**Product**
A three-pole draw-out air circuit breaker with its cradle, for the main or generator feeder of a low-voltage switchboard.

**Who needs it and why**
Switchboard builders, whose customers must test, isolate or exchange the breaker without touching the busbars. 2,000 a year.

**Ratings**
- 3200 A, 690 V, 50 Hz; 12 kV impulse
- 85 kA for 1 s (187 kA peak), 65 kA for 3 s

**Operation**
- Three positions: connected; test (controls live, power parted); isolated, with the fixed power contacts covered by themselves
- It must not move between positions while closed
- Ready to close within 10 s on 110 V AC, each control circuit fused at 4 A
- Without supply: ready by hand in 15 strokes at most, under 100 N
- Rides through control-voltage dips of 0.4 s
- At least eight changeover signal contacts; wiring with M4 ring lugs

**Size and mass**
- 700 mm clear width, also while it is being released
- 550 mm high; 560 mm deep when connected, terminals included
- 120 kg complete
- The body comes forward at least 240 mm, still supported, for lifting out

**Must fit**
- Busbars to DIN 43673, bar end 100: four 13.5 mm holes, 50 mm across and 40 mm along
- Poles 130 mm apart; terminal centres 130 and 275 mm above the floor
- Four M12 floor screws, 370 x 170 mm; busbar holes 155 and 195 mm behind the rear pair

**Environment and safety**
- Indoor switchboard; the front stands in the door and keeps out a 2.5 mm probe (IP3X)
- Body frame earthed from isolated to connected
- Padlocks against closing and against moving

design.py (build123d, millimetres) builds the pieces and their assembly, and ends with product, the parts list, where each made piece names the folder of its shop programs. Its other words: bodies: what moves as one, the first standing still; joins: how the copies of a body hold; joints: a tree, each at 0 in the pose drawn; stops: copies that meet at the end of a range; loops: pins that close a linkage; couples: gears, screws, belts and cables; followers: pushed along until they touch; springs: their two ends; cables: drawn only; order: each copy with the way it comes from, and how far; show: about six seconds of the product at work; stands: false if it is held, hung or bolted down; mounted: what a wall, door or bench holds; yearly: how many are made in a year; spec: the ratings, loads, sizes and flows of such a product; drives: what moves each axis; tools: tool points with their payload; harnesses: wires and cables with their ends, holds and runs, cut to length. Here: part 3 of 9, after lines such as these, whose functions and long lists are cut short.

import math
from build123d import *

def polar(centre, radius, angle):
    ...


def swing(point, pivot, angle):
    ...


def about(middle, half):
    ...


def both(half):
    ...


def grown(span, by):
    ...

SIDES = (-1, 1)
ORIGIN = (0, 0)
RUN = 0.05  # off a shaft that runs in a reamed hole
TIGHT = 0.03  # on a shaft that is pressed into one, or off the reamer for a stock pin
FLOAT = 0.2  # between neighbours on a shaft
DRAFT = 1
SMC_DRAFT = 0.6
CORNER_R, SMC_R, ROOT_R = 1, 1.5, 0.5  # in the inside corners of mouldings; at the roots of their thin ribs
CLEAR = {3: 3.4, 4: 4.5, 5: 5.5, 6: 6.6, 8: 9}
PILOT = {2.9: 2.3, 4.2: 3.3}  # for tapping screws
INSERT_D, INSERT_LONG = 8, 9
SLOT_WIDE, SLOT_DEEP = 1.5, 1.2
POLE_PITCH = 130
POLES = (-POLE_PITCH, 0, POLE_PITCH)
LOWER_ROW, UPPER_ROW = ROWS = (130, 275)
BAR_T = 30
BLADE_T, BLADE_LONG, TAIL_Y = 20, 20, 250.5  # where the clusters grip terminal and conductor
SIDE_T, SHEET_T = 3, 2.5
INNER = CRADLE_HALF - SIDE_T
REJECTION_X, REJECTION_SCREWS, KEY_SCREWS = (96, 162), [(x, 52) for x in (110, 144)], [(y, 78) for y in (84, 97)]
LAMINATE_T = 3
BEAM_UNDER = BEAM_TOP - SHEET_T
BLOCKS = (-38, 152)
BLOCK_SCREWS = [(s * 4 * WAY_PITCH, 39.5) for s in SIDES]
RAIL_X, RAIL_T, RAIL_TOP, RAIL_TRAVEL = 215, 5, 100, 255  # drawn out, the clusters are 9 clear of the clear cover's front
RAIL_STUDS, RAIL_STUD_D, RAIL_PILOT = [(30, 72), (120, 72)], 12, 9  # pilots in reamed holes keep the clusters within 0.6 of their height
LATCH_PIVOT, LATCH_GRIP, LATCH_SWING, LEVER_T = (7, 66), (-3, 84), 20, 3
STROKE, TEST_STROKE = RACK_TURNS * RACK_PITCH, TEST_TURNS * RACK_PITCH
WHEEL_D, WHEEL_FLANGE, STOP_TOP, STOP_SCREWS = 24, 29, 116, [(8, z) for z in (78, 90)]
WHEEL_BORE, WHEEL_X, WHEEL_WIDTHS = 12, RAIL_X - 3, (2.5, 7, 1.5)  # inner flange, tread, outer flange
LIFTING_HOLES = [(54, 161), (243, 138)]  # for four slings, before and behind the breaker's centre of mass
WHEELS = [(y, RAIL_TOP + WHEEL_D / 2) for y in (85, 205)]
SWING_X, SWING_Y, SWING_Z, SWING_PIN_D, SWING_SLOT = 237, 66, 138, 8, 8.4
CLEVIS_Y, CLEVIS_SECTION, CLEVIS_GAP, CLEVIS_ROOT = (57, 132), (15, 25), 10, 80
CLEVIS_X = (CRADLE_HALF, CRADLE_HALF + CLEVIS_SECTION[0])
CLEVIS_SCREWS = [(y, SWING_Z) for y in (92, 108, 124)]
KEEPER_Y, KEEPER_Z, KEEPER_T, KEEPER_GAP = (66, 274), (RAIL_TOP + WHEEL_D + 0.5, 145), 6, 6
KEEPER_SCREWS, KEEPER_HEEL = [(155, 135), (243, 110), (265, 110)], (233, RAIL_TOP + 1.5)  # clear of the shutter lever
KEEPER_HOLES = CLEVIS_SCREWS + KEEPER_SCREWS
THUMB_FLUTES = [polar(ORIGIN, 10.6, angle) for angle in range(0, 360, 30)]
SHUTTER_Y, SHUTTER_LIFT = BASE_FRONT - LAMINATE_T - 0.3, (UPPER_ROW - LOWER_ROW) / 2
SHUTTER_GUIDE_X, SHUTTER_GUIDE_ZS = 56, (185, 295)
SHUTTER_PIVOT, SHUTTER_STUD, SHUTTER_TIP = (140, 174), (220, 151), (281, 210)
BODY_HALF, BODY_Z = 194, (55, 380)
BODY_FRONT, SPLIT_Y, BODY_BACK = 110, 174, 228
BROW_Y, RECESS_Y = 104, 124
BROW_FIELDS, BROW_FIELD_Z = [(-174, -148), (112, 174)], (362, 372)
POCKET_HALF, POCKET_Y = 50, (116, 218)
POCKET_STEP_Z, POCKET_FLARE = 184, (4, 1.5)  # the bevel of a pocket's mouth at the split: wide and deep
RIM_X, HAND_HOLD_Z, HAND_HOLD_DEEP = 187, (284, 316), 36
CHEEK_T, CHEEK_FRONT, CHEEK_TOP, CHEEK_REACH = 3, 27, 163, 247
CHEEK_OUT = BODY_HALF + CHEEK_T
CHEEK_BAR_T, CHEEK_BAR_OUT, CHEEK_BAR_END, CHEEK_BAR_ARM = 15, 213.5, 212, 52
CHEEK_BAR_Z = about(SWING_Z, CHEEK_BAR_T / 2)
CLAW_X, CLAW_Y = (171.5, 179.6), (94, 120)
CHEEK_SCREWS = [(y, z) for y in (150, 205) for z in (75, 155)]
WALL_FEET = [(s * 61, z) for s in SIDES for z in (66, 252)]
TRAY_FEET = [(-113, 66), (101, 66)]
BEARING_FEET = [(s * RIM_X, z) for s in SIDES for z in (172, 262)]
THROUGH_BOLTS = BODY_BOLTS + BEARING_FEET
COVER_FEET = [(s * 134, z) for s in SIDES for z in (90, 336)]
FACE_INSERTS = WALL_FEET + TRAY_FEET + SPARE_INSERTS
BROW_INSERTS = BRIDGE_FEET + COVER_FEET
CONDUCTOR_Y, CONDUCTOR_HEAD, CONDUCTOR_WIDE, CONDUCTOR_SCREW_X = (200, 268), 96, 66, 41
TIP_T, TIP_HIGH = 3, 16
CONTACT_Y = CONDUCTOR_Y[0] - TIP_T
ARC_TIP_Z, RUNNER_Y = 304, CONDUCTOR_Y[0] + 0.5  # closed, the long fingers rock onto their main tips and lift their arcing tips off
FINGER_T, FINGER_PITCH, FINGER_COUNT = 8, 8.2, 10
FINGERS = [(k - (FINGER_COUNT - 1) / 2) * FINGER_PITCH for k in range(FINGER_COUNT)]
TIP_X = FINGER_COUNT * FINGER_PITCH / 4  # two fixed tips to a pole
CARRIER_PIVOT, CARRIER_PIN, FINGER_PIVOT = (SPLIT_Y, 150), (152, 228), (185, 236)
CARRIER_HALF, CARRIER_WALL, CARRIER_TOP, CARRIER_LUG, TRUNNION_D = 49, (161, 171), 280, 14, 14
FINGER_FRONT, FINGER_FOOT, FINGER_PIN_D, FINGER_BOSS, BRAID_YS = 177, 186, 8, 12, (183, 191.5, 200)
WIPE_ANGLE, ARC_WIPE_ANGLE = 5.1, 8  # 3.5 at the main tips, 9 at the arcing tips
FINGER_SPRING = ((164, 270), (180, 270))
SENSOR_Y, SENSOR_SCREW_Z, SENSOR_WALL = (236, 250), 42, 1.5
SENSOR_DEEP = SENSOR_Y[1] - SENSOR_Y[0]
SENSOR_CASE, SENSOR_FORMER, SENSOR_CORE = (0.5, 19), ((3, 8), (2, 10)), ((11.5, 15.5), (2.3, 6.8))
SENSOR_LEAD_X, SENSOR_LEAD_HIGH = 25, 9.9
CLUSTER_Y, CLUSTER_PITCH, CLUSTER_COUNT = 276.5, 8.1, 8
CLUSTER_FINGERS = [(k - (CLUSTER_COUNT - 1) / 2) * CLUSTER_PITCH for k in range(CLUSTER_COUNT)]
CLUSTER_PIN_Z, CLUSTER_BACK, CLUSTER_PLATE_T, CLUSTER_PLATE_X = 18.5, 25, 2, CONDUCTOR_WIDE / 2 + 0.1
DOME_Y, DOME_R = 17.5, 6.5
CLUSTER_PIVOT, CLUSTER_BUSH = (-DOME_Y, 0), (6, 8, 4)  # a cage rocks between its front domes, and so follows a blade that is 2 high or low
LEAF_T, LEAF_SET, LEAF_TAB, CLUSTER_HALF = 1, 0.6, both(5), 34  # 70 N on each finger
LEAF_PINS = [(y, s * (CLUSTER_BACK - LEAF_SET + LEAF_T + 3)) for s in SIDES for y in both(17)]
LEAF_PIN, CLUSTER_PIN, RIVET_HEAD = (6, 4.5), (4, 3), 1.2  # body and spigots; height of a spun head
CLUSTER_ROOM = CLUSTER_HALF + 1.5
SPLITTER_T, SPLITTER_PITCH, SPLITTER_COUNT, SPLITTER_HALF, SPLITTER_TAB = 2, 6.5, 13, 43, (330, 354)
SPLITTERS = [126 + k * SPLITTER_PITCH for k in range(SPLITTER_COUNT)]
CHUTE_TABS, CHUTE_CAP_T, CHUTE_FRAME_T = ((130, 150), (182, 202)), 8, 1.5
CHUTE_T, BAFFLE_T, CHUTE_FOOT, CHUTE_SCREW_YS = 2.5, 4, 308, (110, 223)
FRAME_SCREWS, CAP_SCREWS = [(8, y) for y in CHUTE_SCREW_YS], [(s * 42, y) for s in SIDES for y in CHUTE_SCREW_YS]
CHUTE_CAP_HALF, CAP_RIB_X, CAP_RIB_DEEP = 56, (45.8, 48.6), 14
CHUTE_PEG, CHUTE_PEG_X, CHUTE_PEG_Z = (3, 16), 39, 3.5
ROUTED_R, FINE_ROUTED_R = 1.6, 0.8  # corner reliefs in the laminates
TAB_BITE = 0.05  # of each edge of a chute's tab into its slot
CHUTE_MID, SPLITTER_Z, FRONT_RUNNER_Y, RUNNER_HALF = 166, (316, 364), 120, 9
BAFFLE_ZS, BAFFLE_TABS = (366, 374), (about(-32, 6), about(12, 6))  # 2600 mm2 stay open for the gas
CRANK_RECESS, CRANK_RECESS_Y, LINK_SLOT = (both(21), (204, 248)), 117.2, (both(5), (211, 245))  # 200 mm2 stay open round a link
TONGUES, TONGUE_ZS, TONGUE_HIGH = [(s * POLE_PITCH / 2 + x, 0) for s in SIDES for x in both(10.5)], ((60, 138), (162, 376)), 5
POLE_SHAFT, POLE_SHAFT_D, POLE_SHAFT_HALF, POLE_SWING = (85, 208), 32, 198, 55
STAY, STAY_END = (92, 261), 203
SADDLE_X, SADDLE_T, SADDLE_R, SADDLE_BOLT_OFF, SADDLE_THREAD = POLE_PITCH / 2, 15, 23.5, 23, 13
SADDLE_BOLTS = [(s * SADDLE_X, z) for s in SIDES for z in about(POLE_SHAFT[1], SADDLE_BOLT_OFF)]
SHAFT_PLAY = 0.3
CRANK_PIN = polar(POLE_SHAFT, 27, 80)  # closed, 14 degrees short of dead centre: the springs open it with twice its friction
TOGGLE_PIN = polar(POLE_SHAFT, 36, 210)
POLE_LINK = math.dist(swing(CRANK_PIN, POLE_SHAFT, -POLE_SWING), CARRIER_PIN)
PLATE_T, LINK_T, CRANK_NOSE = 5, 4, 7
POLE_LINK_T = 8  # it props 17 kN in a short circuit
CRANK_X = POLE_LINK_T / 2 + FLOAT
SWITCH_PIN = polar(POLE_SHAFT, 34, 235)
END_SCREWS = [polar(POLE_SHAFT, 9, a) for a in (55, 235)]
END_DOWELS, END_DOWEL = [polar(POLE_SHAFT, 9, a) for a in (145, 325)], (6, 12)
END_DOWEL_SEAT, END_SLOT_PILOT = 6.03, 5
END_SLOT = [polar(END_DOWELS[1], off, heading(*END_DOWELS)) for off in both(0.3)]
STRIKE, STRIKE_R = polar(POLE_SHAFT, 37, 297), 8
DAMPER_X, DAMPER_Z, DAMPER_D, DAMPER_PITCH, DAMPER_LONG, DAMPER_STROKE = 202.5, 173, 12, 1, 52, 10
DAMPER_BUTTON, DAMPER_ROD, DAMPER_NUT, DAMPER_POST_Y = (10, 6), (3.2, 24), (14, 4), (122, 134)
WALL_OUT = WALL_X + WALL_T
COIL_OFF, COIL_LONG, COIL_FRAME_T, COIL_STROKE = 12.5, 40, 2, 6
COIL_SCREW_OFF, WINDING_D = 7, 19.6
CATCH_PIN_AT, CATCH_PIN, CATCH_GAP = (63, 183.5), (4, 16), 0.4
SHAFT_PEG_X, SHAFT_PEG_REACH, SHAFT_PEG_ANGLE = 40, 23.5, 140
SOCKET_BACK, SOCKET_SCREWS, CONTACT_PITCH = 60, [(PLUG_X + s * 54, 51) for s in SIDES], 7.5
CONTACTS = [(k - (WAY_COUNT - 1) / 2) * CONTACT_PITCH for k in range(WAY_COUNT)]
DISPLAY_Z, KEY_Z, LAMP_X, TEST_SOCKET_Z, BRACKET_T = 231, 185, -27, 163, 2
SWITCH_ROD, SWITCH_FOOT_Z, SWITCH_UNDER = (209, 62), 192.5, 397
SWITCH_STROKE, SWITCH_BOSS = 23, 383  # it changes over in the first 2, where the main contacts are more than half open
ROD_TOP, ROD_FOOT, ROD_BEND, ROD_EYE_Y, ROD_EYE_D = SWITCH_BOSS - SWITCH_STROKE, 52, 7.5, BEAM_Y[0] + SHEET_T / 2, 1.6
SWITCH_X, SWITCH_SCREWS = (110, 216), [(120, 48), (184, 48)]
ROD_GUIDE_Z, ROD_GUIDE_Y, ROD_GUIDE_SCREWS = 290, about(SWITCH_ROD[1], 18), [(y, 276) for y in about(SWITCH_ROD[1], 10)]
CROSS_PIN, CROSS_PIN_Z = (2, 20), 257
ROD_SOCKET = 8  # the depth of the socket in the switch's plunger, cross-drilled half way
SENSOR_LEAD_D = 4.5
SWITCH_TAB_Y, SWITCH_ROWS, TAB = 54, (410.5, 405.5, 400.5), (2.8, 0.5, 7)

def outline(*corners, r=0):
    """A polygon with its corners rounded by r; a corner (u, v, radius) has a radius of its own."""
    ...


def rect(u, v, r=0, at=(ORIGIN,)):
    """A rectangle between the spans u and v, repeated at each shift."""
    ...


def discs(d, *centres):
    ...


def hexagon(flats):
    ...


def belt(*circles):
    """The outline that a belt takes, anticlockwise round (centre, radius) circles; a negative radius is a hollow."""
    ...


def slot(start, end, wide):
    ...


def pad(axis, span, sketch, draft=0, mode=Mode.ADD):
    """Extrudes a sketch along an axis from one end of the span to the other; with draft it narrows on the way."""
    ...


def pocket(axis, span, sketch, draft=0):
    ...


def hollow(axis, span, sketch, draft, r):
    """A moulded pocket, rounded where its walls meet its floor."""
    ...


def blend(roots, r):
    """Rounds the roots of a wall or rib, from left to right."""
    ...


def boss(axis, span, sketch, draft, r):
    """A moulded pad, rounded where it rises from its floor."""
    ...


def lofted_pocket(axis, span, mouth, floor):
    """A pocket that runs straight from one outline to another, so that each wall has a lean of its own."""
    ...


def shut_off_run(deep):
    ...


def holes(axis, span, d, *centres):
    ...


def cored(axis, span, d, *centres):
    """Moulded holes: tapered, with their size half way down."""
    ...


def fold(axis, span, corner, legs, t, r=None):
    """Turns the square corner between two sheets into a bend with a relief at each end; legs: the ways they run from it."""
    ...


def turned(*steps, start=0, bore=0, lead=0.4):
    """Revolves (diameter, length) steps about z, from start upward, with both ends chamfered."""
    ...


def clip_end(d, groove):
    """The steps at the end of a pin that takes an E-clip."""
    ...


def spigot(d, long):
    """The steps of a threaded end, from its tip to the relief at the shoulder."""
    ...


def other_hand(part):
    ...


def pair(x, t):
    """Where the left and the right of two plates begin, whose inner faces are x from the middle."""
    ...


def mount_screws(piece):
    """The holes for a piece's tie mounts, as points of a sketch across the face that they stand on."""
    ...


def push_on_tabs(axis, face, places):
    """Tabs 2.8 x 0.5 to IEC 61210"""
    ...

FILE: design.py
def make_auxiliary_switch():
    high = (SWITCH_UNDER, BEAM_UNDER)
    with BuildPart() as switch:
        pad("z", high, rect(SWITCH_X, (36, SOCKET_BACK), 2))
        pad("z", (SWITCH_BOSS, BEAM_UNDER), discs(13, SWITCH_ROD))
        pocket("z", high, rect(both(0.4), about(36, 0.6), at=[(BLOCKS[1] + x + CONTACT_PITCH / 2, 0) for x in CONTACTS]))
        pocket("z", high, rect(about(BLOCKS[1], 38), (SWITCH_TAB_Y, SOCKET_BACK)))
        push_on_tabs("y", SWITCH_TAB_Y, [(BLOCKS[1] + x, z) for x in CONTACTS for z in SWITCH_ROWS])
        holes("z", high, CLEAR[4], *SWITCH_SCREWS)
        holes("z", (SWITCH_UNDER, BEAM_UNDER - 13.5), 9, *SWITCH_SCREWS)
        holes("z", (SWITCH_BOSS, BEAM_UNDER), 8.2, SWITCH_ROD)
        holes("z", (BEAM_UNDER - 4, BEAM_UNDER), 9, (BLOCKS[1] + BLOCK_SCREWS[1][0], BLOCK_SCREWS[1][1]))
    return switch.part


def make_switch_plunger():
    with BuildPart() as plunger:
        turned((12, ROD_SOCKET), (8, SWITCH_STROKE + 8))
        holes("z", (0, ROD_SOCKET), 5 + RUN)
        holes("y", both(6), CROSS_PIN[0], (0, ROD_SOCKET / 2))
    return plunger.part


def make_switch_rod():
    """Its foot is long enough for the pole shaft's pin to lift it in CONNECTED and in TEST; its top slips into the plunger and is pinned."""
    x, y = SWITCH_ROD
    with BuildPart() as rod:
        with BuildLine() as path:
            FilletPolyline((x, y, ROD_TOP), (x, y, SWITCH_FOOT_Z), (x, y - ROD_FOOT, SWITCH_FOOT_Z), radius=ROD_BEND)
        sweep(Plane(path.line @ 0, z_dir=path.line % 0) * discs(5), path.line)
        holes("x", about(x, 3), ROD_EYE_D, (ROD_EYE_Y, SWITCH_FOOT_Z))
        holes("x", about(x, 3), CROSS_PIN[0], (y, CROSS_PIN_Z))
        holes("y", about(y, 3), CROSS_PIN[0], (x, ROD_TOP - ROD_SOCKET / 2))
    return rod.part

def make_rod_guide():
    """The rod's cross pin runs in its slot, and keeps the foot within a degree of its place."""
    deck, leg, (front, back) = (ROD_GUIDE_Z - SHEET_T, ROD_GUIDE_Z), (INNER - SHEET_T, INNER), ROD_GUIDE_Y
    with BuildPart() as guide:
        pad("z", deck, outline((INNER, front), (INNER, back), (201, back, 3), (201, front, 3)))
        pad("x", leg, rect(ROD_GUIDE_Y, (CROSS_PIN_Z - 7, ROD_GUIDE_Z)))
        fold("y", ROD_GUIDE_Y, (INNER, ROD_GUIDE_Z), (-1, -1), SHEET_T)
        holes("x", leg, 5, *ROD_GUIDE_SCREWS)
        holes("z", deck, 5.3, SWITCH_ROD)
        pocket("x", leg, slot(*[(SWITCH_ROD[1], CROSS_PIN_Z + lift) for lift in (0, SWITCH_STROKE)], SHEET_T))
    return guide.part


# Rails, swing bolts and shutter


def make_rail():
    """The breaker's wheels run between its lug and the wheel stop."""
    lug = WHEELS[1][0] + WHEEL_D / 2
    (first, z), (second, _) = RAIL_STUDS
    end = second + RAIL_TRAVEL + 13  # its tail passes over the pan's rear flange
    with BuildPart() as rail:
        pad("x", (0, RAIL_T), outline((0, 28), (14, 28), (22, 45), (335, 45), (343, 57), (end, 57), (end, RAIL_TOP), (lug + 12, RAIL_TOP), (lug + 12, STOP_TOP),
                                      (lug, STOP_TOP), (lug, RAIL_TOP), (0, RAIL_TOP), r=2.5))
        pocket("x", (0, RAIL_T), slot((first + 0.1, z), (second + RAIL_TRAVEL - 0.1, z), RAIL_STUD_D + FLOAT))
        holes("x", (0, RAIL_T), 5, LATCH_PIVOT)
        holes("x", (0, RAIL_T), 6, *STOP_SCREWS)
    return rail.part


def make_wheel_stop():
    """Stands higher than the front wheel's axle, so that the wheel can't climb it; it is unscrewed to roll the breaker onto a lifter"""
    face, front, back, low = WHEELS[0][0] - STROKE - WHEEL_FLANGE / 2, -6, 18, 71
    with BuildPart() as piece:
        pad("x", (0, RAIL_T), outline((front, low), (back, low), (back, RAIL_TOP - 3), (face, RAIL_TOP - 3), (face, STOP_TOP), (front, STOP_TOP), r=2))
        holes("x", (0, RAIL_T), CLEAR[6], *STOP_SCREWS)
    return piece.part


def make_rail_stud():
    with BuildPart() as stud:
        turned((20, 4), (RAIL_STUD_D, RAIL_T + 2 * FLOAT), (RAIL_PILOT - RUN, 9.3), (6.2, 2), (8, 12.2), start=-4, lead=0.8)
        pocket("z", (-4, SLOT_DEEP - 4), rect(both(10), both(SLOT_WIDE / 2)))
    return stud.part


def make_rail_spacer():
    """Its flange spreads the drawn-out breaker's moment over the side plate."""
    neck = LEVER_T + 3 * FLOAT
    with BuildPart() as spacer:
        turned((18, neck), (28, INNER - RAIL_X - RAIL_T - FLOAT - neck), bore=RAIL_PILOT + 0.1)
    return spacer.part


def make_wheel_keeper():
    """Runs between the wheels' flanges and holds them down, in racking and in a short circuit"""
    (front, back), (low, high), (heel, sole) = KEEPER_Y, KEEPER_Z, KEEPER_HEEL
    with BuildPart() as keeper:
        pad("x", (0, KEEPER_T), outline((front, low + 4), (front + 12, low), (heel, low, 5), (heel, sole), (back, sole), (back, low - 4), (heel + 12, high, 10),
                                        (front, high), r=2))
        holes("x", (0, KEEPER_T), 6, *KEEPER_HOLES)
    return keeper.part


def make_rail_latch():
    """Hooks over the front spacer; a push on its red tip lifts it."""
    y, z = RAIL_STUDS[0]
    with BuildPart() as latch:
        pad("x", (0, LEVER_T), outline((-10, 12, 1), (-4, 12, 1), (-2, 46), (15, 60), (17, z + 9), (y + 9.3, z + 9, 1), (y + 9.3, z - 0.5, 0.5),
                                       (y + 13, z - 0.5, 1), (y + 34, z + 11, 2), (y + 34, z + 15.5, 2), (18, z + 15.5), (10, z + 18.5),
                                       (-10, z + 18.5, 5), r=3))
        holes("x", (0, LEVER_T), 4 - TIGHT, LATCH_GRIP)
        holes("x", (0, LEVER_T), 7, LATCH_PIVOT)
    return latch.part


def make_latch_tip():
    with BuildPart() as tip:
        pad("z", (10, 22), rect((-1.5, LEVER_T + 1.5), (-12, -1.5), 1.4))
        pocket("x", grown((0, LEVER_T), -TIGHT), outline((-10, 12), (-4, 12), (-2, 46), (-10, 46)))
    return tip.part


def make_pivot_screw():
    """A slotted shoulder screw for the 3 mm levers."""
    with BuildPart() as screw:
        turned(*spigot(5, 9), (7 - RUN, LEVER_T + 2 * FLOAT), (11, 2.5), start=-9, lead=0.5)
        top = LEVER_T + 2 * FLOAT + 2.5
        pocket("z", (top, top - SLOT_DEEP), rect(both(6), both(SLOT_WIDE / 2)))
    return screw.part


def make_pivot_rivet(closed=True):
    """A shoulder rivet for the levers on the tray, before or after its end is spun over."""
    tail = (7.5, 1.2) if closed else (5, 2.7)
    with BuildPart() as rivet:
        turned(tail, (5, SHEET_T), (7 - RUN, LEVER_T + 2 * FLOAT), (11, 2.5), start=-SHEET_T - tail[1], lead=0.3)
    return rivet.part


def make_clevis():
    wide = CLEVIS_X
    with BuildPart() as clevis:
        pad("x", wide, rect(CLEVIS_Y, both(CLEVIS_SECTION[1] / 2)))
        pocket("x", wide, rect((CLEVIS_Y[0], CLEVIS_ROOT), both(CLEVIS_GAP / 2)))
        holes("z", both(CLEVIS_SECTION[1] / 2), SWING_PIN_D - TIGHT, (SWING_X, SWING_Y))
        holes("x", wide, CLEAR[6], *[(y, 0) for y, _ in CLEVIS_SCREWS])
    return clevis.part


def make_swing_bolt():
    with BuildPart() as bolt:
        pad("z", both(CLEVIS_GAP / 2 - FLOAT), discs(18))
        pad("y", (0, -60), discs(8))
        holes("z", both(CLEVIS_GAP / 2), SWING_PIN_D + 0.1)
    return bolt.part


def make_thumb_nut():
    with BuildPart() as nut:
        turned((20, 12), (15, 8), bore=8, lead=1)
        holes("z", (0, 12), 3, *THUMB_FLUTES)
    return nut.part


def make_shutter():
    """Drawn lifted; when it falls, its two bars overlap the six terminals' bays all round"""
    thick = (0, LAMINATE_T)
    ear = SHUTTER_TIP[1] + 6
    half = [(200, LOWER_ROW + CLUSTER_ROOM), (200, ear, ROUTED_R), (226, ear), (226, ear + 30), (200, ear + 30, ROUTED_R), (200, 386)]
    with BuildPart() as shutter:
        pad("y", thick, outline(*half, *[(-x, *rest) for x, *rest in half[::-1]], r=1))
        pocket("y", thick, rect(both(42), about(UPPER_ROW, CLUSTER_ROOM), 3, at=[(pole, 0) for pole in POLES]))
        for x in both(POLE_PITCH + SHUTTER_GUIDE_X):
            for z in SHUTTER_GUIDE_ZS:
                pocket("y", thick, slot((x, z - 1), (x, z + SHUTTER_LIFT - FLOAT), 8.4))
    return shutter.part


def make_shutter_guide():
    with BuildPart() as guide:
        turned((8, LAMINATE_T + 0.6), (14, 1.5), bore=CLEAR[4], lead=0.3)
    return guide.part


def make_shutter_lever():
    """A stud on the breaker runs down its ramp and then under its level sole"""
    y, sole = SHUTTER_STUD[0], SHUTTER_STUD[1] + 5
    with BuildPart() as lever:
        pad("x", (0, LEVER_T), belt((SHUTTER_PIVOT, 9), ((164, 163), -8), ((y - 22, sole + 6), 6), ((y + 8, sole + 6), 6), (SHUTTER_TIP, 6),
                                    ((212, 226), -40)))
        holes("x", (0, LEVER_T), 7, SHUTTER_PIVOT)
    return lever.part


# Pole housings


def pole_core(floor, low_floor):
    """The room that a pole has in one half; in the front one its floor steps back behind the cams."""
    top = BODY_Z[1] + 20
    with BuildPart() as core:
        pad("y", (SPLIT_Y, floor), rect(both(POCKET_HALF), (BODY_Z[0] + 8, top)), SMC_DRAFT)
        if floor != low_floor:
            pocket("y", (floor, low_floor), rect(both(POLE_PITCH), (0, POCKET_STEP_Z)), SMC_DRAFT)
        fillet([edge for edge in core.edges() if abs(edge.center().Y - SPLIT_Y) > 1 and edge.center().Z < top - 1], SMC_R)
    return core.part


def pocket_mouth(pole, half):
    """A section of the bevel along a pocket's top edges; it widens toward the split, so that the mould's halves close on a slant"""
    wide, deep = POCKET_FLARE
    return outline(*[(pole + s * (half + up * wide), BODY_Z[1] + up * deep) for s in SIDES for up in both(2 * s)])


def housing_half(face, floor, low_floor):
    """What both halves have, from the split to their outer face: pole pockets, cored partitions, seats and bolt holes."""
    way = math.copysign(1, face - SPLIT_Y)
    partitions = [(s * POLE_PITCH / 2, 0) for s in SIDES]
    core = pole_core(floor, low_floor)
    for pole in POLES:
        add(Pos(pole, 0) * core, mode=Mode.SUBTRACT)
        lofted_pocket("y", (SPLIT_Y, floor - way * SMC_R / 2), *[pocket_mouth(pole, POCKET_HALF + POCKET_FLARE[0] * share) for share in (1, 0.5)])
    # The arc chutes stand on ledges
    pad("y", (floor, SPLIT_Y + 2 * way), rect(both(5.5), (CHUTE_FOOT - 5, CHUTE_FOOT), 1, at=[(pole + s * (POCKET_HALF - 3), 0) for pole in POLES for s in SIDES]), SMC_DRAFT)
    for high, end in (((63, 174), low_floor), ((196, 220), floor), ((242, 324), floor - 6 * way), ((346, 373), floor)):
        hollow("y", (SPLIT_Y, end), rect(both(6), high, 3, at=partitions), SMC_DRAFT, SMC_R)
    for pole in POLES:
        holes("x", about(pole, POCKET_HALF + 5.5), TRUNNION_D + 0.3, CARRIER_PIVOT)
    for s in SIDES:
        lofted_pocket("y", (SPLIT_Y, SPLIT_Y + HAND_HOLD_DEEP * way), rect((s * RIM_X, s * 200), HAND_HOLD_Z),
                      rect((s * (RIM_X + 0.6), s * 200), grown(HAND_HOLD_Z, -shut_off_run(HAND_HOLD_DEEP))))
        holes("x", (s * BODY_HALF, s * (BODY_HALF - INSERT_LONG - 1)), INSERT_D, *CHEEK_SCREWS)
    pocket("y", (SPLIT_Y, face), discs(7.8, *THROUGH_BOLTS), SMC_DRAFT)
    pocket("y", (SPLIT_Y, face), discs(10, *SADDLE_BOLTS), SMC_DRAFT)
    holes("z", (BODY_Z[1], BODY_Z[1] - 20), PILOT[4.2], *[(pole + x, y) for pole in POLES for x, y in FRAME_SCREWS + CAP_SCREWS])


def make_front_housing():
    low_bosses = [point for point in WALL_FEET + TRAY_FEET if point[1] < 100]
    poles = [(pole, 0) for pole in POLES]
    with BuildPart() as housing:
        pad("y", (SPLIT_Y, BODY_FRONT), rect(both(BODY_HALF), BODY_Z, 4), SMC_DRAFT)
        pad("y", (BODY_FRONT, BROW_Y), rect(both(178), (352, 379), 2), SMC_DRAFT)
        for wide in BROW_FIELDS:
            pocket("y", (BROW_Y, BROW_Y + 2), rect(wide, BROW_FIELD_Z, 1.5), DRAFT)
        boss("y", (BODY_FRONT, BODY_FRONT - 3), rect(both(34), (297, 302), at=[(s * 142, 0) for s in SIDES]), DRAFT, CORNER_R)
        hollow("y", (BODY_FRONT, RECESS_Y), rect(both(180), (61, 178), 4), SMC_DRAFT, SMC_R)  # room for the cams and ratchets
        pad("y", (RECESS_Y, BODY_FRONT + 1), rect(both(38), (118, 123), at=[(s * 144, 0) for s in SIDES]), DRAFT)
        blend(housing.edges(Select.NEW), 0.8)
        pad("y", (RECESS_Y, BODY_FRONT), discs(16, *low_bosses), DRAFT)
        for x, z in COVER_FEET:
            boss("y", (RECESS_Y if z < 178 else BODY_FRONT, BROW_Y), discs(16, (x, z)), DRAFT, SMC_R)
        housing_half(BODY_FRONT, POCKET_Y[0], RECESS_Y + 6)
        # Tongues keep the arc's gas from crossing the joint between the poles
        for high in TONGUE_ZS:
            pad("y", (SPLIT_Y, SPLIT_Y + TONGUE_HIGH), rect(both(1.5), high, 1, at=TONGUES), 3)
        # The cranks swing in closed recesses; only the insulating links pass into the arc chambers
        boss("y", (POCKET_Y[0], CRANK_RECESS_Y + 2.5), rect(*[grown(span, 3) for span in CRANK_RECESS], 7, at=poles), DRAFT, SMC_R)
        hollow("y", (BODY_FRONT, CRANK_RECESS_Y), rect(*CRANK_RECESS, 4, at=poles), DRAFT, SMC_R)
        pocket("y", (CRANK_RECESS_Y, CRANK_RECESS_Y + 3), rect(*LINK_SLOT, 1, at=poles), DRAFT)
        pocket("y", (BODY_FRONT, BODY_FRONT + 8), rect(both(10), both(4), 2, at=[(s * BODY_HALF, z) for s in SIDES for z in (303, 319)]), DRAFT)
        holes("y", (BODY_FRONT, BODY_FRONT + INSERT_LONG + 1), INSERT_D, *FACE_INSERTS)
        holes("y", (BROW_Y, BROW_Y + INSERT_LONG + 1), INSERT_D, *BROW_INSERTS)
    return housing.part


def make_rear_housing():
    wall = (POCKET_Y[1], BODY_BACK)
    bars = [(pole, row) for pole in POLES for row in ROWS]
    sensor_screws = [(pole, LOWER_ROW + s * SENSOR_SCREW_Z) for pole in POLES for s in SIDES]
    with BuildPart() as housing:
        pad("y", (SPLIT_Y, BODY_BACK), rect(both(BODY_HALF), BODY_Z, 4), SMC_DRAFT)
        housing_half(BODY_BACK, POCKET_Y[1], POCKET_Y[1])
        for high in TONGUE_ZS:
            pocket("y", (SPLIT_Y, SPLIT_Y + TONGUE_HIGH + 0.5), rect(both(1.5 + FLOAT), grown(high, 0.5), 1, at=TONGUES), 3)
        # Phase barriers
        for high in ((LOWER_ROW - 48, 171), (245, UPPER_ROW + 48)):
            boss("y", (BODY_BACK, 272), rect(both(3), high, 2, at=[(s * POLE_PITCH / 2, 0) for s in SIDES]), SMC_DRAFT, SMC_R)
        boss("y", (BODY_BACK, SENSOR_Y[0]), discs(11, *sensor_screws), DRAFT, SMC_R)
        holes("y", (SENSOR_Y[0], SENSOR_Y[0] - 13), PILOT[4.2], *sensor_screws)
        cored("y", (BODY_BACK, BODY_BACK - 9), PILOT[2.9], *mount_screws("Rear housing"))
        pocket("y", wall, rect(both(CONDUCTOR_WIDE / 2 + 0.4), both(BAR_T / 2 + 0.4), at=bars), SMC_DRAFT)
        pocket("y", wall, discs(CLEAR[6], *[(x + s * CONDUCTOR_SCREW_X, z) for x, z in bars for s in SIDES]), SMC_DRAFT)
    return housing.part


def make_right_cheek():
    web, flange = (BODY_HALF, BODY_HALF + CHEEK_T), (CHEEK_FRONT, CHEEK_FRONT + CHEEK_T)
    (low, high), ear = about(SWING_Z, 20), LIFTING_HOLES[1][0] + 16
    with BuildPart() as cheek:
        pad("x", web, outline((CHEEK_FRONT, low), (45, low, 3), (70, 60, 5), (BODY_BACK + 2, 60, 5), (BODY_BACK + 2, 96, 10), (ear, 124, 10), (ear, CHEEK_TOP, 8),
                              (78, CHEEK_TOP, 3), (66, 175, 6), (42, 175, 6), (38, high, 1), (CHEEK_FRONT, high)))
        pad("y", flange, outline((BODY_HALF, low), (CHEEK_REACH, low, 4), (CHEEK_REACH, high, 4), (BODY_HALF, high)))
        fold("z", (low, high), (BODY_HALF, CHEEK_FRONT), (1, 1), CHEEK_T)
        pocket("y", flange, slot((SWING_X, SWING_Z), (260, SWING_Z), SWING_SLOT))
        pocket("x", web, rect(grown(CLAW_Y, 0.3), grown(CHEEK_BAR_Z, 0.3)))
        holes("x", web, CLEAR[6], *CHEEK_SCREWS)
        holes("x", web, 8.1, *WHEELS, SHUTTER_STUD)
        holes("x", web, CLEAR[4], *KEY_SCREWS)
        holes("x", web, 16, *LIFTING_HOLES)
    return cheek.part


def make_left_cheek():
    return other_hand(make_right_cheek())


def make_cheek_bar(slotted=True):
    """Stitch-welded to the cheek and its wheel studs. Its arm backs the flange under the thumb nut, and its claw grips the housing's rim,
    so that no insert is pulled: at 9.7 kN there are 310 MPa in bar and cheek, and 45 on the moulding"""
    front, (tip, throat), (root, end) = CHEEK_FRONT + CHEEK_T, CLAW_X, CLAW_Y
    claw = [(CHEEK_OUT, BODY_FRONT), (throat, BODY_FRONT), (throat, end, 1), (tip, end, 2), (tip, root + 6, 3), (BODY_HALF - 8, root, 3), (CHEEK_OUT, root)]
    with BuildPart() as bar:
        pad("z", both(CHEEK_BAR_T / 2), outline((CHEEK_OUT, front, 4), (CHEEK_REACH - 1, front), (CHEEK_REACH - 1, front + 12, 2), (INNER, CHEEK_BAR_ARM, 5),
                                                (CHEEK_BAR_OUT, CHEEK_BAR_ARM, 8), (CHEEK_BAR_OUT, CHEEK_BAR_END, 4), (CHEEK_OUT, CHEEK_BAR_END), *claw))
        if slotted:
            pocket("y", (front, CHEEK_BAR_ARM), rect((SWING_X - SWING_SLOT / 2, CHEEK_REACH), both(SWING_SLOT / 2)))
    return bar.part


def make_rejection_key():
    web, (front, back), low = (BODY_HALF - SHEET_T, BODY_HALF), (76, 104), 38
    with BuildPart() as key:
        pad("x", web, outline((front, low), (back, low), (back, 92, 3), (front, 92, 3)))
        pad("z", (low, low + SHEET_T), outline((BODY_HALF, front), (BODY_HALF, back), (REJECTION_X[1] + 4, back, 3), (REJECTION_X[1] + 4, front, 3)))
        fold("y", (front, back), (BODY_HALF, low), (-1, 1), SHEET_T)
        holes("x", web, 4, *KEY_SCREWS)
    return key.part


def make_wheel_stud():
    """Its wide foot reaches up to the cheek bar."""
    foot, journal = 12, WHEEL_BORE - RUN
    with BuildPart() as stud:
        turned((8, CHEEK_T - FLOAT), (2 * (CHEEK_BAR_Z[0] - WHEELS[0][1]), foot), (16, WHEEL_X - FLOAT - CHEEK_OUT - foot), (journal, sum(WHEEL_WIDTHS) + 2 * FLOAT),
               *clip_end(journal, 8), start=FLOAT - CHEEK_T)
    return stud.part


def make_wheel():
    """Flanged on both sides, so that the drawn-out breaker ties its rails together."""
    with BuildPart() as wheel:
        turned(*zip((WHEEL_FLANGE, WHEEL_D, WHEEL_FLANGE), WHEEL_WIDTHS), bore=WHEEL_BORE)
    return wheel.part


def make_shutter_stud():
    with BuildPart() as stud:
        turned((8, CHEEK_T - FLOAT), (10, 29), start=FLOAT - CHEEK_T)
    return stud.part


def make_damper_post():
    """Stands on the cheek bar"""
    thick, half, foot = both((DAMPER_POST_Y[1] - DAMPER_POST_Y[0]) / 2), DAMPER_X - BODY_HALF, CHEEK_BAR_Z[1]
    with BuildPart() as post:
        pad("y", thick, outline((CHEEK_OUT, foot), (DAMPER_X + half, foot), (DAMPER_X + half, DAMPER_Z + 10, 5), (BODY_HALF, DAMPER_Z + 10, 5),
                                (BODY_HALF, CHEEK_TOP + 3), (CHEEK_OUT, CHEEK_TOP + 0.5)))
        holes("y", thick, DAMPER_D, (DAMPER_X, DAMPER_Z))
    return post.part


def make_damper():
    with BuildPart() as damper:
        turned((DAMPER_D, DAMPER_LONG))
        holes("z", (0, DAMPER_ROD[1] + 1), DAMPER_ROD[0] + RUN)
        pocket("z", (DAMPER_LONG, DAMPER_LONG - SLOT_DEEP), rect(both(DAMPER_D / 2), both(SLOT_WIDE / 2)))
    return damper.part


def make_damper_plunger():
    with BuildPart() as plunger:
        turned(DAMPER_BUTTON, DAMPER_ROD, start=-DAMPER_BUTTON[1])
    return plunger.part


def make_damper_nut():
    flats, high = DAMPER_NUT
    with BuildPart() as nut:
        pad("z", (0, high), hexagon(flats))
        holes("z", (0, high), DAMPER_D)
    return nut.part


# Poles


def make_conductor():
    (front, back), head, shank = CONDUCTOR_Y, CONDUCTOR_HEAD / 2, CONDUCTOR_WIDE / 2
    seat = POCKET_Y[1]
    with BuildPart() as conductor:
        pad("z", both(BAR_T / 2), outline((-head, front), (head, front), (head, seat), (shank, seat), (shank, back), (-shank, back),
                                          (-shank, seat), (-head, seat)))
        holes("y", (seat, seat - 12), 6, *[(s * CONDUCTOR_SCREW_X, 0) for s in SIDES])
        for s in SIDES:
            pocket("x", both(shank), rect((TAIL_Y, back), (s * BLADE_T / 2, s * BAR_T / 2)))
            holes("x", (s * shank, s * (shank - 10)), 6, (CLUSTER_Y + CLUSTER_PIVOT[0], 0))
    return conductor.part


def make_fixed_contact():
    with BuildPart() as tip:
        pad("y", (0, TIP_T), rect(both(TIP_X - FLOAT), both(TIP_HIGH / 2 + 2), 1))
    return tip.part


def make_moving_contact():
    with BuildPart() as tip:
        pad("y", (-TIP_T, 0), rect(both(FINGER_T / 2), both(TIP_HIGH / 2), 1))
    return tip.part


def make_arc_runner():
    """Carries the fixed arcing tips, and leads the arc from them up behind the splitters."""
    foot, t, lean, top = UPPER_ROW + BAR_T / 2, TIP_T, 35, SPLITTER_Z[1] - 2
    knee = (RUNNER_Y, 314)
    neck = polar(knee, 18, 90 - lean)
    knee_in, neck_out = [(y + t, z - t * math.tan(math.radians(lean / 2))) for y, z in (knee, neck)]
    with BuildPart() as runner:
        pad("x", both(RUNNER_HALF), outline((RUNNER_Y, foot, 2 * t), (217, foot), (217, foot + t), (RUNNER_Y + t, foot + t, t), (*knee_in, t), (*neck_out, 2 * t),
                                            (neck_out[0], top), (neck[0], top), (*neck, t), (*knee, 2 * t)))
    return runner.part


def finger(wipe, *head):
    """A contact finger with the given corners at its top; its heel stops on the carrier after its wipe, its notch seats the spring."""
    face, toe = CONTACT_Y - TIP_T, BRAID_YS[-1] + 4.5
    seat, z = FINGER_SPRING[1]
    heel = [swing((CARRIER_WALL[1], high), FINGER_PIVOT, wipe) for high in (199, 192)]
    notch = [(FINGER_FRONT, z + 3.6), (seat, z + 3.6, 0.3), (seat, z - 3.6, 0.3), (FINGER_FRONT, z - 4.2)]
    crown = polar(FINGER_PIVOT, FINGER_BOSS / math.cos(math.radians(40)), 180)
    flank = (FINGER_FRONT - crown[0]) / math.sin(math.radians(40))
    boss = [polar(crown, flank, 50), (*crown, FINGER_BOSS), polar(crown, flank, -50)]
    pad("x", both(FINGER_T / 2), outline((FINGER_FRONT + 2, FINGER_FOOT), (toe, FINGER_FOOT), (toe, 194, 3), (face, 204, 3), *head, *notch, *boss, (FINGER_FRONT + 1, 204), *heel, r=1))
    holes("x", both(FINGER_T / 2), FINGER_PIN_D + 0.1, FINGER_PIVOT)


def make_contact_finger():
    with BuildPart() as piece:
        finger(WIPE_ANGLE, (CONTACT_Y - TIP_T, 286), (182, 286), (FINGER_FRONT, 280))
    return piece.part


def make_arcing_finger():
    with BuildPart() as piece:
        finger(ARC_WIPE_ANGLE, (CONTACT_Y - TIP_T, ARC_TIP_Z + 10), (187, ARC_TIP_Z + 17), (183, ARC_TIP_Z + 15), (FINGER_FRONT, 280))
    return piece.part


def make_contact_carrier():
    """In a short circuit the fingers' bosses bear in its saddle, and so spare their pin."""
    (front, back), pivot_z = CARRIER_WALL, CARRIER_PIVOT[1]
    inside, high = FINGER_COUNT * FINGER_PITCH / 2 + 0.1, (pivot_z - 10, CARRIER_TOP)
    with BuildPart() as carrier:
        for s in SIDES:
            pad("y", (front, 142), rect((s * CRANK_X, s * CARRIER_LUG), about(CARRIER_PIN[1], 14)), SMC_DRAFT)
        pad("x", both(CARRIER_LUG), belt((CARRIER_PIN, 8.5), ((front + 5, CARRIER_PIN[1]), 13)), mode=Mode.INTERSECT)
        pad("y", (SPLIT_Y, front), rect(both(CARRIER_HALF), high), DRAFT)
        pocket("y", (SPLIT_Y, back), rect(both(inside), (100, 300)))
        pocket("y", (SPLIT_Y, front), rect(both(inside), (100, 188)), -DRAFT)
        pad("y", (back, SPLIT_Y), rect(both(inside + 1), about(FINGER_PIVOT[1], 8)), 5)
        holes("x", both(inside), 2 * (FINGER_BOSS + FLOAT), FINGER_PIVOT)
        for s in SIDES:
            pad("y", (SPLIT_Y, 184), rect((s * inside, s * CARRIER_HALF), high), DRAFT)
            pad("y", (184, 196), rect((s * (inside + 0.3), s * (CARRIER_HALF - 0.3)), about(FINGER_PIVOT[1], 16)), DRAFT)
            pad("x", (s * (inside + 2), s * (POCKET_HALF + 5)), discs(TRUNNION_D, CARRIER_PIVOT))
        pocket("y", (back, FINGER_SPRING[0][0]), discs(7, *[(x, FINGER_SPRING[0][1]) for x in FINGERS]), DRAFT)
        holes("x", both(CARRIER_HALF), FINGER_PIN_D - TIGHT, FINGER_PIVOT)
        holes("x", (0, -CARRIER_LUG), 8, CARRIER_PIN)
        holes("x", (0, CARRIER_LUG), 9, CARRIER_PIN)
    return carrier.part


def make_carrier_pin():
    """Its knurled end bites into one lug of the carrier."""
    with BuildPart() as pin:
        turned((8 - RUN, 2 * CARRIER_LUG - 9.5), (9 + TIGHT, 9.5))
    return pin.part


def make_pole_link():
    with BuildPart() as link:
        pad("z", (0, POLE_LINK_T), slot(ORIGIN, (POLE_LINK, 0), 17))
        holes("z", (0, POLE_LINK_T), 8.1, ORIGIN, (POLE_LINK, 0))
    return link.part


def round_conductor(off):
    """The outline that stands so far off the conductor's shank."""
    return rect(both(CONDUCTOR_WIDE / 2 + off), both(BAR_T / 2 + off), off)


def sensor_ring(off, high, draft=0):
    with BuildPart() as ring:
        pad("z", high, round_conductor(off[1]), draft)
        pocket("z", high[::-1], round_conductor(off[0]), draft)
    return ring.part


def sensor_trough():
    with BuildPart() as trough:
        add(sensor_ring(grown(SENSOR_CASE, -SENSOR_WALL), (SENSOR_DEEP, SENSOR_WALL), SMC_DRAFT))
        fillet(trough.edges().group_by(Axis.Z)[0], ROOT_R)
    return trough.part


def wound_ring(off, high):
    """A ring with its winding, which lies on the case's floor."""
    layer = high[0] - SENSOR_WALL
    return sensor_ring(grown(off, layer), grown(high, layer))


def sensor_lead_way():
    holes("y", (-BAR_T / 2 - SENSOR_FORMER[0][1], -SENSOR_SCREW_Z), SENSOR_LEAD_D, (SENSOR_LEAD_X, SENSOR_LEAD_HIGH))


def make_sensor_case():
    ears, screws = (SENSOR_DEEP, SENSOR_DEEP - BRACKET_T), [(0, s * SENSOR_SCREW_Z) for s in SIDES]
    with BuildPart() as case:
        pad("z", (SENSOR_DEEP, 0), round_conductor(SENSOR_CASE[1]), SMC_DRAFT)
        fillet(case.edges().group_by(Axis.Z)[0], 1)
        pad("z", ears, slot(*screws, 14), DRAFT)
        pocket("z", (0, SENSOR_DEEP), round_conductor(SENSOR_CASE[0]), SMC_DRAFT)
        add(sensor_trough(), mode=Mode.SUBTRACT)
        holes("z", ears, CLEAR[4], *screws)
        sensor_lead_way()
    return case.part


def make_sensor_former():
    return sensor_ring(*SENSOR_FORMER)


def make_sensor_core():
    return sensor_ring(*SENSOR_CORE)

def make_sensor_winding(off, high):
    with BuildPart() as winding:
        add(wound_ring(off, high))
        add(sensor_ring(off, high), mode=Mode.SUBTRACT)
        pocket("z", (high[1], SENSOR_DEEP), rect(about(SENSOR_LEAD_X, 1), [-BAR_T / 2 - v for v in grown(off, -0.5)]))  # its two ends come out here
    return winding.part


def make_sensor_potting():
    with BuildPart() as resin:
        add(sensor_trough())
        pocket("z", (SENSOR_DEEP - 0.5, SENSOR_DEEP), round_conductor(SENSOR_CASE[1]))
        for ring in (SENSOR_FORMER, SENSOR_CORE):
            add(wound_ring(*ring), mode=Mode.SUBTRACT)
        sensor_lead_way()
    return resin.part


def make_cluster_finger():
    """Bridges conductor and blade on its two domes; the leaf presses on its back."""
    dome = BLADE_T / 2 + DOME_R
    with BuildPart() as piece:
        pad("x", both(FINGER_T / 2), belt(((-DOME_Y, dome), DOME_R), ((0, -18), -30), ((DOME_Y, dome), DOME_R), ((0, CLUSTER_BACK - 12), 12)))
        holes("x", both(FINGER_T / 2), 4.5, (0, CLUSTER_PIN_Z))
    return piece.part


def make_cluster_plate():
    """Its notch clears a blade that stands to one side."""
    thick = (0, CLUSTER_PLATE_T)
    half = [(7, 13.5), (23, 13.5), (23, CLUSTER_HALF, 5.6), (-24, CLUSTER_HALF, 5.6)]
    with BuildPart() as plate:
        pad("x", thick, outline(*half, *[(y, -z, *r) for y, z, *r in half[::-1]], r=2))
        pocket("x", thick, rect(grown(LEAF_TAB, 0.1), both(LEAF_T + 0.2), at=[(0, s * CLUSTER_BACK) for s in SIDES]))
        holes("x", thick, CLUSTER_PIN[1] + 0.1, *[(0, s * CLUSTER_PIN_Z) for s in SIDES])
        holes("x", thick, LEAF_PIN[1] + 0.1, *LEAF_PINS)
        holes("x", thick, CLUSTER_BUSH[1] + 0.1, CLUSTER_PIVOT)
    return plate.part


def cage_pin(d, spigot_d, closed):
    """Its shoulders space the cluster's plates, and both ends are spun over outside them."""
    end = [(spigot_d, CLUSTER_PLATE_T), (1.5 * spigot_d, RIVET_HEAD)] if closed else [(spigot_d, CLUSTER_PLATE_T + 1.5**2 * RIVET_HEAD)]
    with BuildPart() as pin:
        turned(*end[::-1], (d, 2 * CLUSTER_PLATE_X), *end, start=-CLUSTER_PLATE_X - sum(long for _, long in end), lead=0)
    return pin.part


def make_leaf_pin(closed=True):
    return cage_pin(*LEAF_PIN, closed)


def make_cluster_pin(closed=True):
    return cage_pin(*CLUSTER_PIN, closed)


def make_cluster_leaf():
    """A strip for each finger, sprung between two pins."""
    half = CONDUCTOR_WIDE / 2
    with BuildPart() as leaf:
        pad("z", (0, LEAF_T), rect(both(half - 0.1), both(22), 1))
        pad("z", (0, LEAF_T), rect(both(half + CLUSTER_PLATE_T + 1), LEAF_TAB, 1))
        pocket("z", (0, LEAF_T), rect(both(1), both(18), 0.9, at=[(x + CLUSTER_PITCH / 2, 0) for x in CLUSTER_FINGERS[:-1]]))
    return leaf.part


def splitter_tabs():
    """So long that they can't leave the walls while the chute is in its pocket."""
    pad("y", (0, SPLITTER_T), rect(both(CHUTE_T + 3), SPLITTER_TAB, at=[(s * SPLITTER_HALF, 0) for s in SIDES]))


def make_splitter():
    """Its notch draws the arc up between the plates."""
    low, high = SPLITTER_Z
    half = [(3, 346, 2), (22, low), (SPLITTER_HALF, low), (SPLITTER_HALF, high)]
    with BuildPart() as splitter:
        pad("y", (0, SPLITTER_T), outline(*half, *[(-x, *rest) for x, *rest in half[::-1]], r=2))
        splitter_tabs()
    return splitter.part


def make_front_runner():
    """Its tongue takes the arc's other root from the horns of the open fingers."""
    t, lean, root = SPLITTER_T, 55, SPLITTER_TAB[0] - 3
    knee = (0, 319)
    tip = polar(knee, 20, lean - 90)
    with BuildPart() as runner:
        pad("y", (0, t), rect(both(SPLITTER_HALF), (root, SPLITTER_Z[1]), 2))
        splitter_tabs()
        pad("x", both(RUNNER_HALF), outline((0, root), (*knee, 2 * t), tip, polar(tip, t, lean), (t, knee[1] + t * math.tan(math.radians(lean / 2)), t), (t, root)))
    return runner.part


def make_chute_baffle():
    """Two lie over the splitters, one turned end for end: the gas turns twice between their staggered webs."""
    thick = (0, BAFFLE_T)
    with BuildPart() as baffle:
        pad("z", thick, rect(both(SPLITTER_HALF), both(48), 2))
        for tab in BAFFLE_TABS:
            pad("z", thick, rect(both(SPLITTER_HALF + CHUTE_T), tab))
            holes("z", thick, 2 * ROUTED_R, *[(s * SPLITTER_HALF, y) for s in SIDES for y in grown(tab, ROUTED_R)])
        pocket("z", thick, rect(both(17), (0, SPLITTER_PITCH), ROUTED_R, at=[(s * 20, 2 * k * SPLITTER_PITCH) for s in SIDES for k in range(-3, 3)]))
    return baffle.part


def make_chute_wall():
    """Each slot is relieved at its ends, so that a square tab seats in it."""
    thick, top, r = (0, CHUTE_T), BODY_Z[1], FINE_ROUTED_R
    plates, high = [(y, 0) for y in (FRONT_RUNNER_Y, *SPLITTERS)], grown(SPLITTER_TAB, -TAB_BITE)
    with BuildPart() as wall:
        pad("x", thick, rect(about(CHUTE_MID, 49), (CHUTE_FOOT, top), 2))
        for tab in CHUTE_TABS:
            pad("x", thick, rect(grown(tab, TAB_BITE), (top, top + CHUTE_CAP_T)))
            holes("x", thick, 2 * r, *[(y, top) for y in grown(tab, TAB_BITE + r)])
            holes("x", thick, CHUTE_PEG[0] + FLOAT, (sum(tab) / 2, top + CHUTE_PEG_Z))
        pocket("x", thick, rect((0, SPLITTER_T), high, at=plates))
        holes("x", thick, 2 * r, *[(y + side, z) for y, _ in plates for side in (0, SPLITTER_T) for z in grown(high, -r)])
        for way, z in zip((1, -1), BAFFLE_ZS):
            for tab in BAFFLE_TABS:
                long = grown(sorted(CHUTE_MID + way * y for y in tab), -TAB_BITE)
                pocket("x", thick, rect(long, (z, z + BAFFLE_T)))
                holes("x", thick, 2 * r, *[(y, z + side) for y in grown(long, -r) for side in (0, BAFFLE_T)])
    return wall.part


def make_chute_cap():
    """Four pegs pin it to the walls' tabs, so that the chute lifts out with it."""
    thick = (0, CHUTE_CAP_T)
    with BuildPart() as cap:
        pad("z", thick, rect(both(CHUTE_CAP_HALF), (BROW_Y, BODY_BACK + 1), 5), DRAFT)
        pocket("z", thick[::-1], rect(both(16), (SPLITTER_T + 0.5, SPLITTER_PITCH - 0.5), at=[(s * 19, y) for s in SIDES for y in SPLITTERS[:-1]]), DRAFT)
        for x in pair(SPLITTER_HALF, CHUTE_T):
            for tab in CHUTE_TABS:
                pocket("z", thick, rect(grown((x, x + CHUTE_T), 0.1), grown(tab, FLOAT)), SMC_DRAFT)
        for x, y in FRAME_SCREWS + CAP_SCREWS:
            fall = round((abs(y - SPLIT_Y) - 5) * math.tan(math.radians(SMC_DRAFT)), 2)  # of the housing's drafted top
            pad("z", (0, -fall), discs(9, (x, y)), 10)
            cored("z", (-fall, CHUTE_CAP_T), CLEAR[4], (x, y))
        for s in SIDES:
            pad("z", (0, -CAP_RIB_DEEP), rect([s * x for x in CAP_RIB_X], about(CHUTE_MID, 48), 1), DRAFT)
            holes("x", (s * CHUTE_CAP_HALF, s * (CHUTE_PEG_X - 1)), CHUTE_PEG[0] + 0.1, *[(sum(tab) / 2, CHUTE_PEG_Z) for tab in CHUTE_TABS])
    return cap.part


def make_chute_frame():
    thick = (0, CHUTE_FRAME_T)
    with BuildPart() as frame:
        pad("z", thick, rect(both(43), (118, 214), 15))
        pad("z", thick, slot(*FRAME_SCREWS, 12))
        pocket("z", thick, rect(both(37), (125, 207), 9))
        holes("z", thick, CLEAR[4], *FRAME_SCREWS)
    return frame.part


# Pole shaft


def make_pole_shaft():
    with BuildPart() as shaft:
        turned((POLE_SHAFT_D, 2 * POLE_SHAFT_HALF), start=-POLE_SHAFT_HALF, lead=1)
        for s in SIDES:
            for d, deep, places in ((6, 11, END_SCREWS), (END_DOWEL[0] - TIGHT, END_DOWEL[1] - LINK_T + 1, END_DOWELS)):
                holes("z", (s * POLE_SHAFT_HALF, s * (POLE_SHAFT_HALF - deep)), d, *[(y - POLE_SHAFT[0], z - POLE_SHAFT[1]) for y, z in places])
        floor = Plane((*polar(ORIGIN, SHAFT_PEG_REACH - CATCH_PIN[1], SHAFT_PEG_ANGLE), SHAFT_PEG_X), z_dir=(*polar(ORIGIN, 1, SHAFT_PEG_ANGLE), 0))
        extrude(floor * discs(CATCH_PIN[0] - TIGHT), amount=CATCH_PIN[1], mode=Mode.SUBTRACT)
    return shaft.part


def make_pole_crank():
    with BuildPart() as crank:
        pad("x", (0, LINK_T), belt((POLE_SHAFT, 22.5), (CRANK_PIN, CRANK_NOSE)))
        holes("x", (0, LINK_T), POLE_SHAFT_D + 0.1, POLE_SHAFT)
        holes("x", (0, LINK_T), 8, CRANK_PIN)
    return crank.part


def make_centre_crank():
    """The middle pole's crank, with a second arm for the toggle"""
    with BuildPart() as crank:
        pad("x", (0, LINK_T), belt((POLE_SHAFT, 21), (CRANK_PIN, CRANK_NOSE), (TOGGLE_PIN, 9)))
        holes("x", (0, LINK_T), POLE_SHAFT_D + 0.1, POLE_SHAFT)
        holes("x", (0, LINK_T), 8, CRANK_PIN, TOGGLE_PIN)
    return crank.part


def make_bearing_plate():
    with BuildPart() as plate:
        pad("x", (0, LEVER_T), outline((BODY_FRONT, 164), (BODY_FRONT, 274), (83, 274, 6), (83, 240, 12), (61, 226, 18), (61, 192, 18), (100, 164, 3)))
        holes("x", (0, LEVER_T), 6.4, STAY)
        holes("x", (0, LEVER_T), POLE_SHAFT_D + SHAFT_PLAY, POLE_SHAFT)
    return plate.part


def make_bearing_back():
    with BuildPart() as back:
        pad("y", (-LINK_T, 0), rect(both(6), (164, 274)))
        holes("y", (-LINK_T, 0), CLEAR[6], *[(0, z) for _, z in BEARING_FEET[:2]])
    return back.part


def make_shaft_saddle():
    """Stands on a partition of the housing, drawn down by two bolts from the rear"""
    thick, (y, z), foot = (0, SADDLE_T), POLE_SHAFT, SADDLE_BOLT_OFF + 7.5
    half = [(y - SADDLE_R - 4, SADDLE_R, 20), (y, SADDLE_R, 3), (y + 6, foot, 2), (BODY_FRONT, foot)]
    with BuildPart() as saddle:
        pad("x", thick, outline(*[(u, z + s * v, *r) for s in SIDES for u, v, *r in half[::s]]))
        pocket("x", thick, slot(POLE_SHAFT, (RECESS_Y, z), POLE_SHAFT_D + SHAFT_PLAY))
        holes("y", (BODY_FRONT, BODY_FRONT - SADDLE_THREAD), 8, *[(SADDLE_T / 2, high) for high in about(z, SADDLE_BOLT_OFF)])
    return saddle.part


def make_stay():
    """Steadies the left bearing from the mechanism's wall."""
    long = STAY_END - WALL_OUT
    with BuildPart() as stay:
        turned(*spigot(5, 5), (6, long), start=-5, lead=0.5)
        pocket("z", (long, long - SLOT_DEEP), rect(both(4), both(SLOT_WIDE / 2)))
    return stay.part


def make_end_lever(slotted=True):
    """Dowelled to the shaft, it ends the opening stroke on the cheek's damper; the right one works the auxiliary switch."""
    with BuildPart() as lever:
        pad("x", (0, LINK_T), belt((POLE_SHAFT, 24), (SWITCH_PIN, 9), (STRIKE, STRIKE_R)))
        holes("x", (0, LINK_T), CLEAR[6], *END_SCREWS)
        holes("x", (0, LINK_T), END_DOWEL_SEAT, END_DOWELS[0])
        pocket("x", (0, LINK_T), slot(*END_SLOT, END_DOWEL_SEAT) if slotted else discs(END_SLOT_PILOT, END_DOWELS[1]))
        holes("x", (0, LINK_T), 8 - TIGHT, SWITCH_PIN)
    return lever.part


# Mechanism frame


def coil_screws(coil):
    return [(coil[1] + s * COIL_SCREW_OFF, coil[2] + COIL_LONG / 2) for s in SIDES]
